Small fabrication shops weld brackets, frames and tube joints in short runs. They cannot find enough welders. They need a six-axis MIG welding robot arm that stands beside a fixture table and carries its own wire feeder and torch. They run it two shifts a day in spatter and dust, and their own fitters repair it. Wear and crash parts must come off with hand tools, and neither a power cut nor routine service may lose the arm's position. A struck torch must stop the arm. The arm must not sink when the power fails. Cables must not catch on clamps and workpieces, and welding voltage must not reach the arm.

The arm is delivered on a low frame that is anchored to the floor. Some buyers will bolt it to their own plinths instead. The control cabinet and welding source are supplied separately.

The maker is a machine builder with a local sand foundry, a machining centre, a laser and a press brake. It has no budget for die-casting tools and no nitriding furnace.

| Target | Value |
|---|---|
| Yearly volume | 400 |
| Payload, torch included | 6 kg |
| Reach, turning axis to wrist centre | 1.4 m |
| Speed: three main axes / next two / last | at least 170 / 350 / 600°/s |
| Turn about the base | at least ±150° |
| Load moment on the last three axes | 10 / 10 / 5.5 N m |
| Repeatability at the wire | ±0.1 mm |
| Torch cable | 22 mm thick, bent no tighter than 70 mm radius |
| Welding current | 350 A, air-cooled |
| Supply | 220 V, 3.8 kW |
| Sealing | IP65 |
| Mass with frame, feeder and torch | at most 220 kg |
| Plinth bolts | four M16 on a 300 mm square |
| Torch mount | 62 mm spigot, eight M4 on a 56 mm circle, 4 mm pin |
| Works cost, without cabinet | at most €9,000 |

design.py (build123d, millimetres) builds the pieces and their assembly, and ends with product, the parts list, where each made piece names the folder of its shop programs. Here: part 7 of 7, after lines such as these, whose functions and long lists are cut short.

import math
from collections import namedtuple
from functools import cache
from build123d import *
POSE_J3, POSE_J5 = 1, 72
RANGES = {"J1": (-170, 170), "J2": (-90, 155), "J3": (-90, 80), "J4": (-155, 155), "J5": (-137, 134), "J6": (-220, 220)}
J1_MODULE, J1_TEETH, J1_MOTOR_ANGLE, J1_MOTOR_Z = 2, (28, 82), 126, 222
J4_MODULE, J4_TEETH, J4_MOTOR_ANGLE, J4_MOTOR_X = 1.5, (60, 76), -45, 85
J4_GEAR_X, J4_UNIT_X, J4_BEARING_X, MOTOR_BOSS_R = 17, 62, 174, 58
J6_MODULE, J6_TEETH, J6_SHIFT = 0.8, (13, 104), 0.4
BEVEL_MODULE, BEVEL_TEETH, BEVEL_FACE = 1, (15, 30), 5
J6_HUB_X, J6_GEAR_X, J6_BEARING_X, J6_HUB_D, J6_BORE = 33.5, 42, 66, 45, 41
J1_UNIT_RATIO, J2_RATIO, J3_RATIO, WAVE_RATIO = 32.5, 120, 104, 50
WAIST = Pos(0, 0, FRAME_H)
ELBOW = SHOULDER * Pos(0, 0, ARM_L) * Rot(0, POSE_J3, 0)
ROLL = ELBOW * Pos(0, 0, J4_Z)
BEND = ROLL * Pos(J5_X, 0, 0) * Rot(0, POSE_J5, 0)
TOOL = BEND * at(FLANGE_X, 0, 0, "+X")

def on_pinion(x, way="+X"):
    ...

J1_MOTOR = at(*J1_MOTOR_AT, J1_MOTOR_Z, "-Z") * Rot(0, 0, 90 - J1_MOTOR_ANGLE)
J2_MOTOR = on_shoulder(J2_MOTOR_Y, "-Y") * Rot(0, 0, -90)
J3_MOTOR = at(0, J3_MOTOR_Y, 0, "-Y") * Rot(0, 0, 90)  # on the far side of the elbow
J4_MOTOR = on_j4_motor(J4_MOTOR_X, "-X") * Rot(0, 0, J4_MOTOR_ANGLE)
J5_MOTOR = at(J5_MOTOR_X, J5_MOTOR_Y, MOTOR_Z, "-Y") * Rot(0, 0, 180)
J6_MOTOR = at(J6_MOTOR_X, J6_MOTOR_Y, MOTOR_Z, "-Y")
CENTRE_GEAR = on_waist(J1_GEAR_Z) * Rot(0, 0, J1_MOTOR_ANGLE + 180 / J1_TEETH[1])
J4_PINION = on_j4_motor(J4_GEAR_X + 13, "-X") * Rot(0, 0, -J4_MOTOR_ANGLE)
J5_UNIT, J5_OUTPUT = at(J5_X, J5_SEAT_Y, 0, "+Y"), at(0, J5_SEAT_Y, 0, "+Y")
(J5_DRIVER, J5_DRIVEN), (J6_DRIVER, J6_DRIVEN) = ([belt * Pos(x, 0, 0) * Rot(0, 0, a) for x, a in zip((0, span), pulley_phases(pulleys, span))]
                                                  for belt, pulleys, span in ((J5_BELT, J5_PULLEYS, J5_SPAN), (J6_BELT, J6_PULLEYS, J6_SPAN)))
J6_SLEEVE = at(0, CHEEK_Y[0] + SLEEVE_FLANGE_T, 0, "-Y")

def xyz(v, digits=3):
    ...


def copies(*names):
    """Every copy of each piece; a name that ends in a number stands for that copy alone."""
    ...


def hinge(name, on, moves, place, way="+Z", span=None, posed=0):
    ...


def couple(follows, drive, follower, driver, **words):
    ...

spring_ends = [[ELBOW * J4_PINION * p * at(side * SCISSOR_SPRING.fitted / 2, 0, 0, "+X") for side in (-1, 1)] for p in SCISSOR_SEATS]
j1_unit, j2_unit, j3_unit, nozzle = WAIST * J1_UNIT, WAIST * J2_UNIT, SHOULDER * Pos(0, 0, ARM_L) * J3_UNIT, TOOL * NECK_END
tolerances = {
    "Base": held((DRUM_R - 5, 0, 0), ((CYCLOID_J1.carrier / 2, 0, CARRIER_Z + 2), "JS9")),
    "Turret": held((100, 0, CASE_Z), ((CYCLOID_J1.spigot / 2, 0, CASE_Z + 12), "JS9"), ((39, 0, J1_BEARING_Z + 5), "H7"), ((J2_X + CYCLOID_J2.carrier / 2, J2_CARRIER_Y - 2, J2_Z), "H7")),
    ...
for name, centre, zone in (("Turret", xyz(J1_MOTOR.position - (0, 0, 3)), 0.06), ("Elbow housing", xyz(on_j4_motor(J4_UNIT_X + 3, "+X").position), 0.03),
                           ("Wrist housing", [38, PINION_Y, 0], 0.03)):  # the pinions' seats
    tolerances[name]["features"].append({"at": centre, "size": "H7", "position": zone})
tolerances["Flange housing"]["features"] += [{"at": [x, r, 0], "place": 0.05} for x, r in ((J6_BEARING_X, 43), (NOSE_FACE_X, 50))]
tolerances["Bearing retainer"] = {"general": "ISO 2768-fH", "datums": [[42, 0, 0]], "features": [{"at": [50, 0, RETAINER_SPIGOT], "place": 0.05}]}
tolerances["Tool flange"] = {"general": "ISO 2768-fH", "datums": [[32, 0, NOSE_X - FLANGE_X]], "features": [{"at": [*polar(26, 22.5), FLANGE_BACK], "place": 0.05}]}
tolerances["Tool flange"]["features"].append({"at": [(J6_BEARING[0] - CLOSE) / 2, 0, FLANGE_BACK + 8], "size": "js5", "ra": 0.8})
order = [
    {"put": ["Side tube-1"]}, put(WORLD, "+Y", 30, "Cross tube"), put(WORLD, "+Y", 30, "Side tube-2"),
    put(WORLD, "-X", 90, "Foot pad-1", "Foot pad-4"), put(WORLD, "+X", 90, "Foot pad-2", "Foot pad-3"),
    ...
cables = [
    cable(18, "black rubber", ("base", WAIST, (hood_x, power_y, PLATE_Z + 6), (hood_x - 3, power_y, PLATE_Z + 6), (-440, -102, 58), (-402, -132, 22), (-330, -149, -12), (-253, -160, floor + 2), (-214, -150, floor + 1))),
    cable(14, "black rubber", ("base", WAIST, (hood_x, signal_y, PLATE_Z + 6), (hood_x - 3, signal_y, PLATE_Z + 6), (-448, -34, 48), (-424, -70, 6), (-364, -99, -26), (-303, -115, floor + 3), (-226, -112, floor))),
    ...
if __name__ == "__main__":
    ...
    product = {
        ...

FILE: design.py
        "joints": [
            hinge("J1", "base", "turret", j1_unit, span=RANGES["J1"]), hinge("J2", "turret", "lower arm", j2_unit, "-Z", RANGES["J2"]),
            hinge("J3", "lower arm", "elbow", j3_unit, "-Z", RANGES["J3"], POSE_J3), hinge("J4", "elbow", "forearm", ROLL * Pos(J4_BEARING_X, 0, 0), "+X", RANGES["J4"]),
            hinge("J5", "forearm", "wrist", ROLL * J5_UNIT, span=RANGES["J5"], posed=POSE_J5), hinge("J6", "wrist", "flange", BEND * Pos(J6_BEARING_X, 0, 0), "+X", RANGES["J6"]),
            hinge("centre gear", "turret", "centre gear", WAIST * CENTRE_GEAR), hinge("J1 rotor", "turret", "J1 rotor", WAIST * J1_MOTOR, "-Z"),
            hinge("J2 rotor", "turret", "J2 rotor", WAIST * J2_MOTOR, "-Z"), hinge("J3 rotor", "elbow", "J3 rotor", ELBOW * J3_MOTOR, "-Z"),
            hinge("J4 pinion", "elbow", "J4 pinion", ELBOW * J4_PINION, "-Z"), hinge("J4 leaf", "elbow", "J4 leaf", ELBOW * J4_PINION, "-Z"),
            hinge("J4 rotor", "elbow", "J4 rotor", ELBOW * J4_MOTOR, "-Z"),
            hinge("J5 input", "forearm", "J5 input", ROLL * J5_DRIVEN, "-Z"), hinge("J5 rotor", "forearm", "J5 rotor", ROLL * J5_MOTOR, "-Z"),
            hinge("J6 pinion", "wrist", "J6 pinion", BEND * on_pinion(35)), hinge("J6 shaft", "wrist", "J6 shaft", BEND * J6_SLEEVE, "-Z"),
            hinge("J6 rotor", "forearm", "J6 rotor", ROLL * J6_MOTOR, "-Z"),
        ],
        "couples": [
            couple("centre gear", "J1", "J1 reducer input", "J1 reducer carrier", ratio=J1_UNIT_RATIO, unit=True),
            couple("J1 rotor", "centre gear", "J1 pinion", "Centre gear", ratio=-J1_TEETH[1] / J1_TEETH[0]),
            couple("J2 rotor", "J2", "J2 reducer input", "J2 reducer case", ratio=-J2_RATIO, unit=True),
            couple("J3 rotor", "J3", "J3 reducer input", "J3 reducer carrier", ratio=J3_RATIO, unit=True),
            couple("J4 pinion", "J4", "J4 pinion", "J4 gear", ratio=-J4_TEETH[1] / J4_TEETH[0]),
            couple("J4 leaf", "J4", "J4 pinion leaf", "J4 gear", ratio=-J4_TEETH[1] / J4_TEETH[0]),
            couple("J4 rotor", "J4 pinion", "J4 reducer input", "J4 reducer output", ratio=-WAVE_RATIO, unit=True),
            couple("J5 input", "J5", "J5 reducer input", "J5 reducer output", ratio=-WAVE_RATIO, unit=True),
            couple("J5 rotor", "J5 input", "J5 motor pulley", "J5 pulley", belt="J5 belt-1"),
            couple("J6 pinion", "J6", "J6 pinion", "J6 gear", ratio=-J6_TEETH[1] / J6_TEETH[0]),
            couple("J6 shaft", "J6 pinion", "Bevel pinion", "Bevel wheel", ratio=BEVEL_TEETH[1] / BEVEL_TEETH[0]),
            couple("J6 rotor", "J6 shaft", "J6 motor pulley", "J6 pulley", belt="J6 belt-1"),
        ],
        "springs": [{"copy": copy, "from": ["J4 pinion", xyz(a.position)], "to": ["J4 leaf", xyz(b.position)]} for copy, (a, b) in zip(copies("Scissor spring"), spring_ends)],
        # Each rating is the lesser of motor and gearing. Stretched out with full load, J2 holds 500 N m; its reducer is rated 570, and its motor gives 615.
        # Full speed takes the motors past their rated 3000 rpm, to 4300 on J6. J6 also turns with J5, which its couples leave out
        "drives": [{"joint": joint, "by": copies(f"{joint} motor", f"{joint} rotor"), "rated": rated, "peak": peak, "speed": speed, "brake": True, **({"with": "J5"} if joint == "J6" else {})}
                   for joint, rated, peak, speed in (("J1", 380, 1100, 190), ("J2", 570, 1425, 190), ("J3", 245, 612, 190), ("J4", 31, 70, 400), ("J5", 25, 56, 400), ("J6", 12, 25, 700))],
        "tools": [{"on": "Tool flange-1", "at": xyz(TOOL.position), "payload_kg": 6}],
        "tolerances": tolerances,
        "cables": cables,
        "order": order,
        "show": [{"move": {"J1": -35, "J2": 20, "J3": 10, "J4": 25, "J5": -15, "J6": 40}, "seconds": 1.5},
                 {"move": {"J1": 35, "J2": 28, "J3": 0, "J4": -25, "J5": -20, "J6": -40}, "seconds": 2.5, "steady": True},
                 {"move": {"J1": 10, "J2": 10, "J3": 15, "J4": 0, "J5": -10, "J6": 190}, "seconds": 1.5},
                 {"move": {"J1": 0, "J2": 0, "J3": 0, "J4": 0, "J5": 0, "J6": 0}, "seconds": 1.5}],
        "stands": False,
        "mounted": copies("Side tube"),  # by four floor anchors; unanchored, it tips when it reaches out
        # The cable rooms are shut by their covers in liquid gasket, the glands and the grommets, and breathe through the plug in the base's floor
        "spec": {"grams": 150000 + 20000 + 7000 + 2000, "volts": 220, "watts": 3800, "ip": 65},
    }
